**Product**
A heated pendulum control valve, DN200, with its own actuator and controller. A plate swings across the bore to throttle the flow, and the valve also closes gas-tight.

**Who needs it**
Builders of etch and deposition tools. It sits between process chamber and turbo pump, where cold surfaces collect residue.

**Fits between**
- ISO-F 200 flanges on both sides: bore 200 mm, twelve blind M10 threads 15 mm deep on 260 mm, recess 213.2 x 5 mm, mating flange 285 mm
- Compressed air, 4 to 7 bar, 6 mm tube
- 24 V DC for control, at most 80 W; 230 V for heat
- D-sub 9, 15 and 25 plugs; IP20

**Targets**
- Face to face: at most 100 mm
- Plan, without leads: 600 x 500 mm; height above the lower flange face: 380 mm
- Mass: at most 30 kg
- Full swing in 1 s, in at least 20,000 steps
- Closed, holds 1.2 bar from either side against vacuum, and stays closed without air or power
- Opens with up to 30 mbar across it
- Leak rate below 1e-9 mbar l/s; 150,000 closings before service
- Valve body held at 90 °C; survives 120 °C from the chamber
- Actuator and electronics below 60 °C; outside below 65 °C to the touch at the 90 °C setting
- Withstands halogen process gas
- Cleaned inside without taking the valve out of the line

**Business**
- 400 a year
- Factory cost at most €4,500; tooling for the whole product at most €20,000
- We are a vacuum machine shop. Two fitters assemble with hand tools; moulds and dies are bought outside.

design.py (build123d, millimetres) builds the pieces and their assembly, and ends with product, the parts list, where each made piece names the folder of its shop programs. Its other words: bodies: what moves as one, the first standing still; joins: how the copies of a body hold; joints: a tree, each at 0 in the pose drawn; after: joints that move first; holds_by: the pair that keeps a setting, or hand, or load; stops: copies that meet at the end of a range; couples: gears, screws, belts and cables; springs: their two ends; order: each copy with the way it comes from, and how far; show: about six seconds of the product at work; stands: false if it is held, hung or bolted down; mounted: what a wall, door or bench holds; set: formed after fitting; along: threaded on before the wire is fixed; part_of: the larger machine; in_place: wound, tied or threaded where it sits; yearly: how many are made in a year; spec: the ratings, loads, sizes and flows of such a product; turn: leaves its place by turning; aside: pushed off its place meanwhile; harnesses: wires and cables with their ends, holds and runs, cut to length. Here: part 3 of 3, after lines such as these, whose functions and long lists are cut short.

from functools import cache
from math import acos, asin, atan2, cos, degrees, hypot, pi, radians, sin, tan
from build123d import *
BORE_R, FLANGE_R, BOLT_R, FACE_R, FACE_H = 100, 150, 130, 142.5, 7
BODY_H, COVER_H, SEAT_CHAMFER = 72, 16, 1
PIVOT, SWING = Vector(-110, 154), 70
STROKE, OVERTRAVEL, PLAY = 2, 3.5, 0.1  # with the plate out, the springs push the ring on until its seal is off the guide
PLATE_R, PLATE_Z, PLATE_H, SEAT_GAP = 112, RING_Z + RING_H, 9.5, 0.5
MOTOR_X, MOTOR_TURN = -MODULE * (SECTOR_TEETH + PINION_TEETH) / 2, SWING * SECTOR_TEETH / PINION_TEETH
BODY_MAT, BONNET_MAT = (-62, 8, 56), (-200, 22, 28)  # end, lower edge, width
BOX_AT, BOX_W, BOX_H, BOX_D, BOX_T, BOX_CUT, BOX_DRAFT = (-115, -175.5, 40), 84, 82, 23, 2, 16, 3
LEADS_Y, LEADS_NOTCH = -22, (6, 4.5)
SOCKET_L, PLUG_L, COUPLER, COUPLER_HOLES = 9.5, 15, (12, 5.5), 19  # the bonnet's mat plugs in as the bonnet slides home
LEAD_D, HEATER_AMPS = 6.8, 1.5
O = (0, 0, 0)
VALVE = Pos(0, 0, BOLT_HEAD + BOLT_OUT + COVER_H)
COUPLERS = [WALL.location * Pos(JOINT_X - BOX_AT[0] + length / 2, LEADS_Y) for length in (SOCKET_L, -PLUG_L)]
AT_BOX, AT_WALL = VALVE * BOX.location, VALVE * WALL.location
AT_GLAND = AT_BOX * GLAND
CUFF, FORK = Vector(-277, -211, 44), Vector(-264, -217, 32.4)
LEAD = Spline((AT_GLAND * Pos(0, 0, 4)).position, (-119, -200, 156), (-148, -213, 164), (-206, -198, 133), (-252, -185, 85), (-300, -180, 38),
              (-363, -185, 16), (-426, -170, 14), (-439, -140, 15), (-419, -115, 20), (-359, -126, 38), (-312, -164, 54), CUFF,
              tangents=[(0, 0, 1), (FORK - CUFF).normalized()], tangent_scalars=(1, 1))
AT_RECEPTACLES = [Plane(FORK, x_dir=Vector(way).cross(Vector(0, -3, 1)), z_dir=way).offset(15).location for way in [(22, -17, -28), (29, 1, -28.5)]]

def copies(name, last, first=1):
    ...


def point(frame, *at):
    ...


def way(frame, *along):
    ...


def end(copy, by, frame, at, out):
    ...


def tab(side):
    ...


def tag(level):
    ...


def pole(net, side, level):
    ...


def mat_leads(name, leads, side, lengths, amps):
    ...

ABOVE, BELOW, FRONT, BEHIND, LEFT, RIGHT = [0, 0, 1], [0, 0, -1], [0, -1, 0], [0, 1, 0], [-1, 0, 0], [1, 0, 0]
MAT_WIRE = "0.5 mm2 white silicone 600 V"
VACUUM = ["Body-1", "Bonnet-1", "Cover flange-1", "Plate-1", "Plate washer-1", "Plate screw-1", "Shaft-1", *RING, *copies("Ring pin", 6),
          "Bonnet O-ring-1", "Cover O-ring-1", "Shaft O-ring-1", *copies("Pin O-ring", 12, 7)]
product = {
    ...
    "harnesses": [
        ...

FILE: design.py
        # L passes the fuse and the cut-out; the mats lie in parallel, each behind its own thermostat
        {"name": "Heater lead", "after": "Bonnet screw-1",
         "ends": {"L_in": tag(-1), "N_in": pole("N", 1, 1),
                  **{net: end(copy, "lead", at, O, BELOW) for net, copy, at in zip("LN", copies("Receptacle", 2), AT_RECEPTACLES)}},  # crimped on
         "holds": {"inside": {"at": point(AT_GLAND, 0, 0, -18), "along": way(AT_GLAND, *ABOVE)},
                   "gland": {"by": "Cable gland-1", "at": point(AT_GLAND, 0, 0, -6), "along": way(AT_GLAND, *ABOVE)},
                   **{name: {"at": tuple(at), "along": tuple(FORK - CUFF)} for name, at in [("cuff", CUFF), ("fork", FORK)]}},
         "runs": [["L_in", 80, point(AT_BOX, -22, -25, 8), point(AT_BOX, -14, 0, 13), "inside"],
                  ["N_in", 85, point(AT_BOX, 26, -26, 4), point(AT_BOX, 20, -2, 12), "inside"],
                  {"via": ["inside", 12, "gland"], "cover": "orange sleeve"},
                  {"via": ["gland", 670, *[point(Pos(LEAD @ (k / 60)), *O) for k in range(1, 60)], "cuff"], "cover": "orange sleeve", "dressed": True},
                  {"via": ["cuff", 18.5, "fork"], "cover": "shrink"}, *[["fork", 15.5, net] for net in "LN"]],
         "wires": [[net, f"{net}_in.1", f"{net}.1", "1.5 mm2 white silicone 600 V", HEATER_AMPS] for net in "LN"]},
        {"name": "Fuse link", "after": "Heater fuse-1", "ends": {"fuse": tag(1), "cut-out": tab(-1)}, "runs": [["fuse", 40, "cut-out"]],
         "wires": [["L0", "fuse.1", "cut-out.1", "0.75 mm2 brown silicone 600 V", HEATER_AMPS]]},
        {"name": "Cut-out link", "after": "Heater fuse-1", "ends": {"cut-out": tab(1), "block": pole("L1", 1, 1)}, "runs": [["cut-out", 65, "block"]],
         "wires": [["L1", "cut-out.1", "block.1", "0.75 mm2 brown silicone 600 V", HEATER_AMPS]]},
        mat_leads("Body mat", end("Body heating mat-1", "lead", AT_WALL, (BODY_MAT[0] - BOX_AT[0], LEADS_Y, 2.5), LEFT), 1, (45, 50), 0.9),
        mat_leads("Bonnet feed", end("Heater socket-1", "lead", VALVE * COUPLERS[0], (SOCKET_L / 2, 0, 2.5), RIGHT), -1, (24, 27), 0.6),
        {"name": "Bonnet mat", "after": "Coupler screw-3",
         "ends": {"mat": end("Bonnet heating mat-1", "lead", AT_WALL, (BONNET_MAT[0] - BOX_AT[0], -14, -2), RIGHT),
                  "plug": end("Heater plug-1", "lead", VALVE * COUPLERS[1], (-PLUG_L / 2, 0, 2.5), LEFT)},  # crimped on
         "runs": [["mat", 29, "plug"]], "wires": [[net, f"mat.{k}", f"plug.{k}", MAT_WIRE, 0.6] for k, net in enumerate(("L1", "N"), 1)]},
    ],
    "spec": {
        "mates": [["Body-1", "ISO-F200 flange", point(VALVE, 0, 0, BODY_H), ABOVE], ["Cover flange-1", "ISO-F200 flange", point(VALVE, 0, 0, -COVER_H), BELOW]],
        # the valve bears 120 C from its chamber; the jacket only keeps it at 90 C against deposits
        "vacuum": VACUUM, "wetted": VACUUM, "meets": ["Ar", "N2", "CF4", "SF6"], "mbar": 1e-8, "bake_c": 120, "range_c": [10, 120],
        # volts and watts are the controller's; the jacket takes 345 W at 230 V by its own lead
        "volts": 24, "watts": 60, "ip": 20, "ambient": 55, "grams": 26000, "hot": {"Body heating mat-1": 90, "Bonnet heating mat-1": 90},
        "work": [{"drive": "motor", "by": "motor", "out": "swing", "travel": SWING, "newtons": 1500, "rated": 2250},
                 {"drive": "seal", "by": "fluid", "out": "seal", "travel": STROKE, "rated": 8500}],  # the piston at 4 bar
        "loads": [{"in": "Adapter plate-1", "bar": 7},
                  # 1.2 bar from either side, spread over the plate
                  *[{"on": "Plate-1", "newtons": 4200, "way": side, "at": point(VALVE, 0, 0, PLATE_Z + z)} for side, z in [(ABOVE, 0), (BELOW, PLATE_H)]]],
        "flows": [{"of": "gas", "bar": 1.2, "in": point(VALVE, 0, 0, BODY_H - 8), "out": point(VALVE, 0, 0, -8), "bore": 2 * BORE_R,
                   "open": {"seal": -STROKE, "motor": MOTOR_TURN}, "shut": {"seal": 0, "motor": 0}}],
    },
    "show": [
        {"move": {"seal": -STROKE}, "seconds": 0.6},
        {"move": {"motor": MOTOR_TURN}, "seconds": 1.5},
        {"move": {"motor": 90}, "seconds": 1.2},
        {"move": {"motor": 150}, "seconds": 0.9},
        {"move": {"motor": 0}, "seconds": 1.2},
        {"move": {"seal": 0}, "seconds": 0.6},
    ],
}
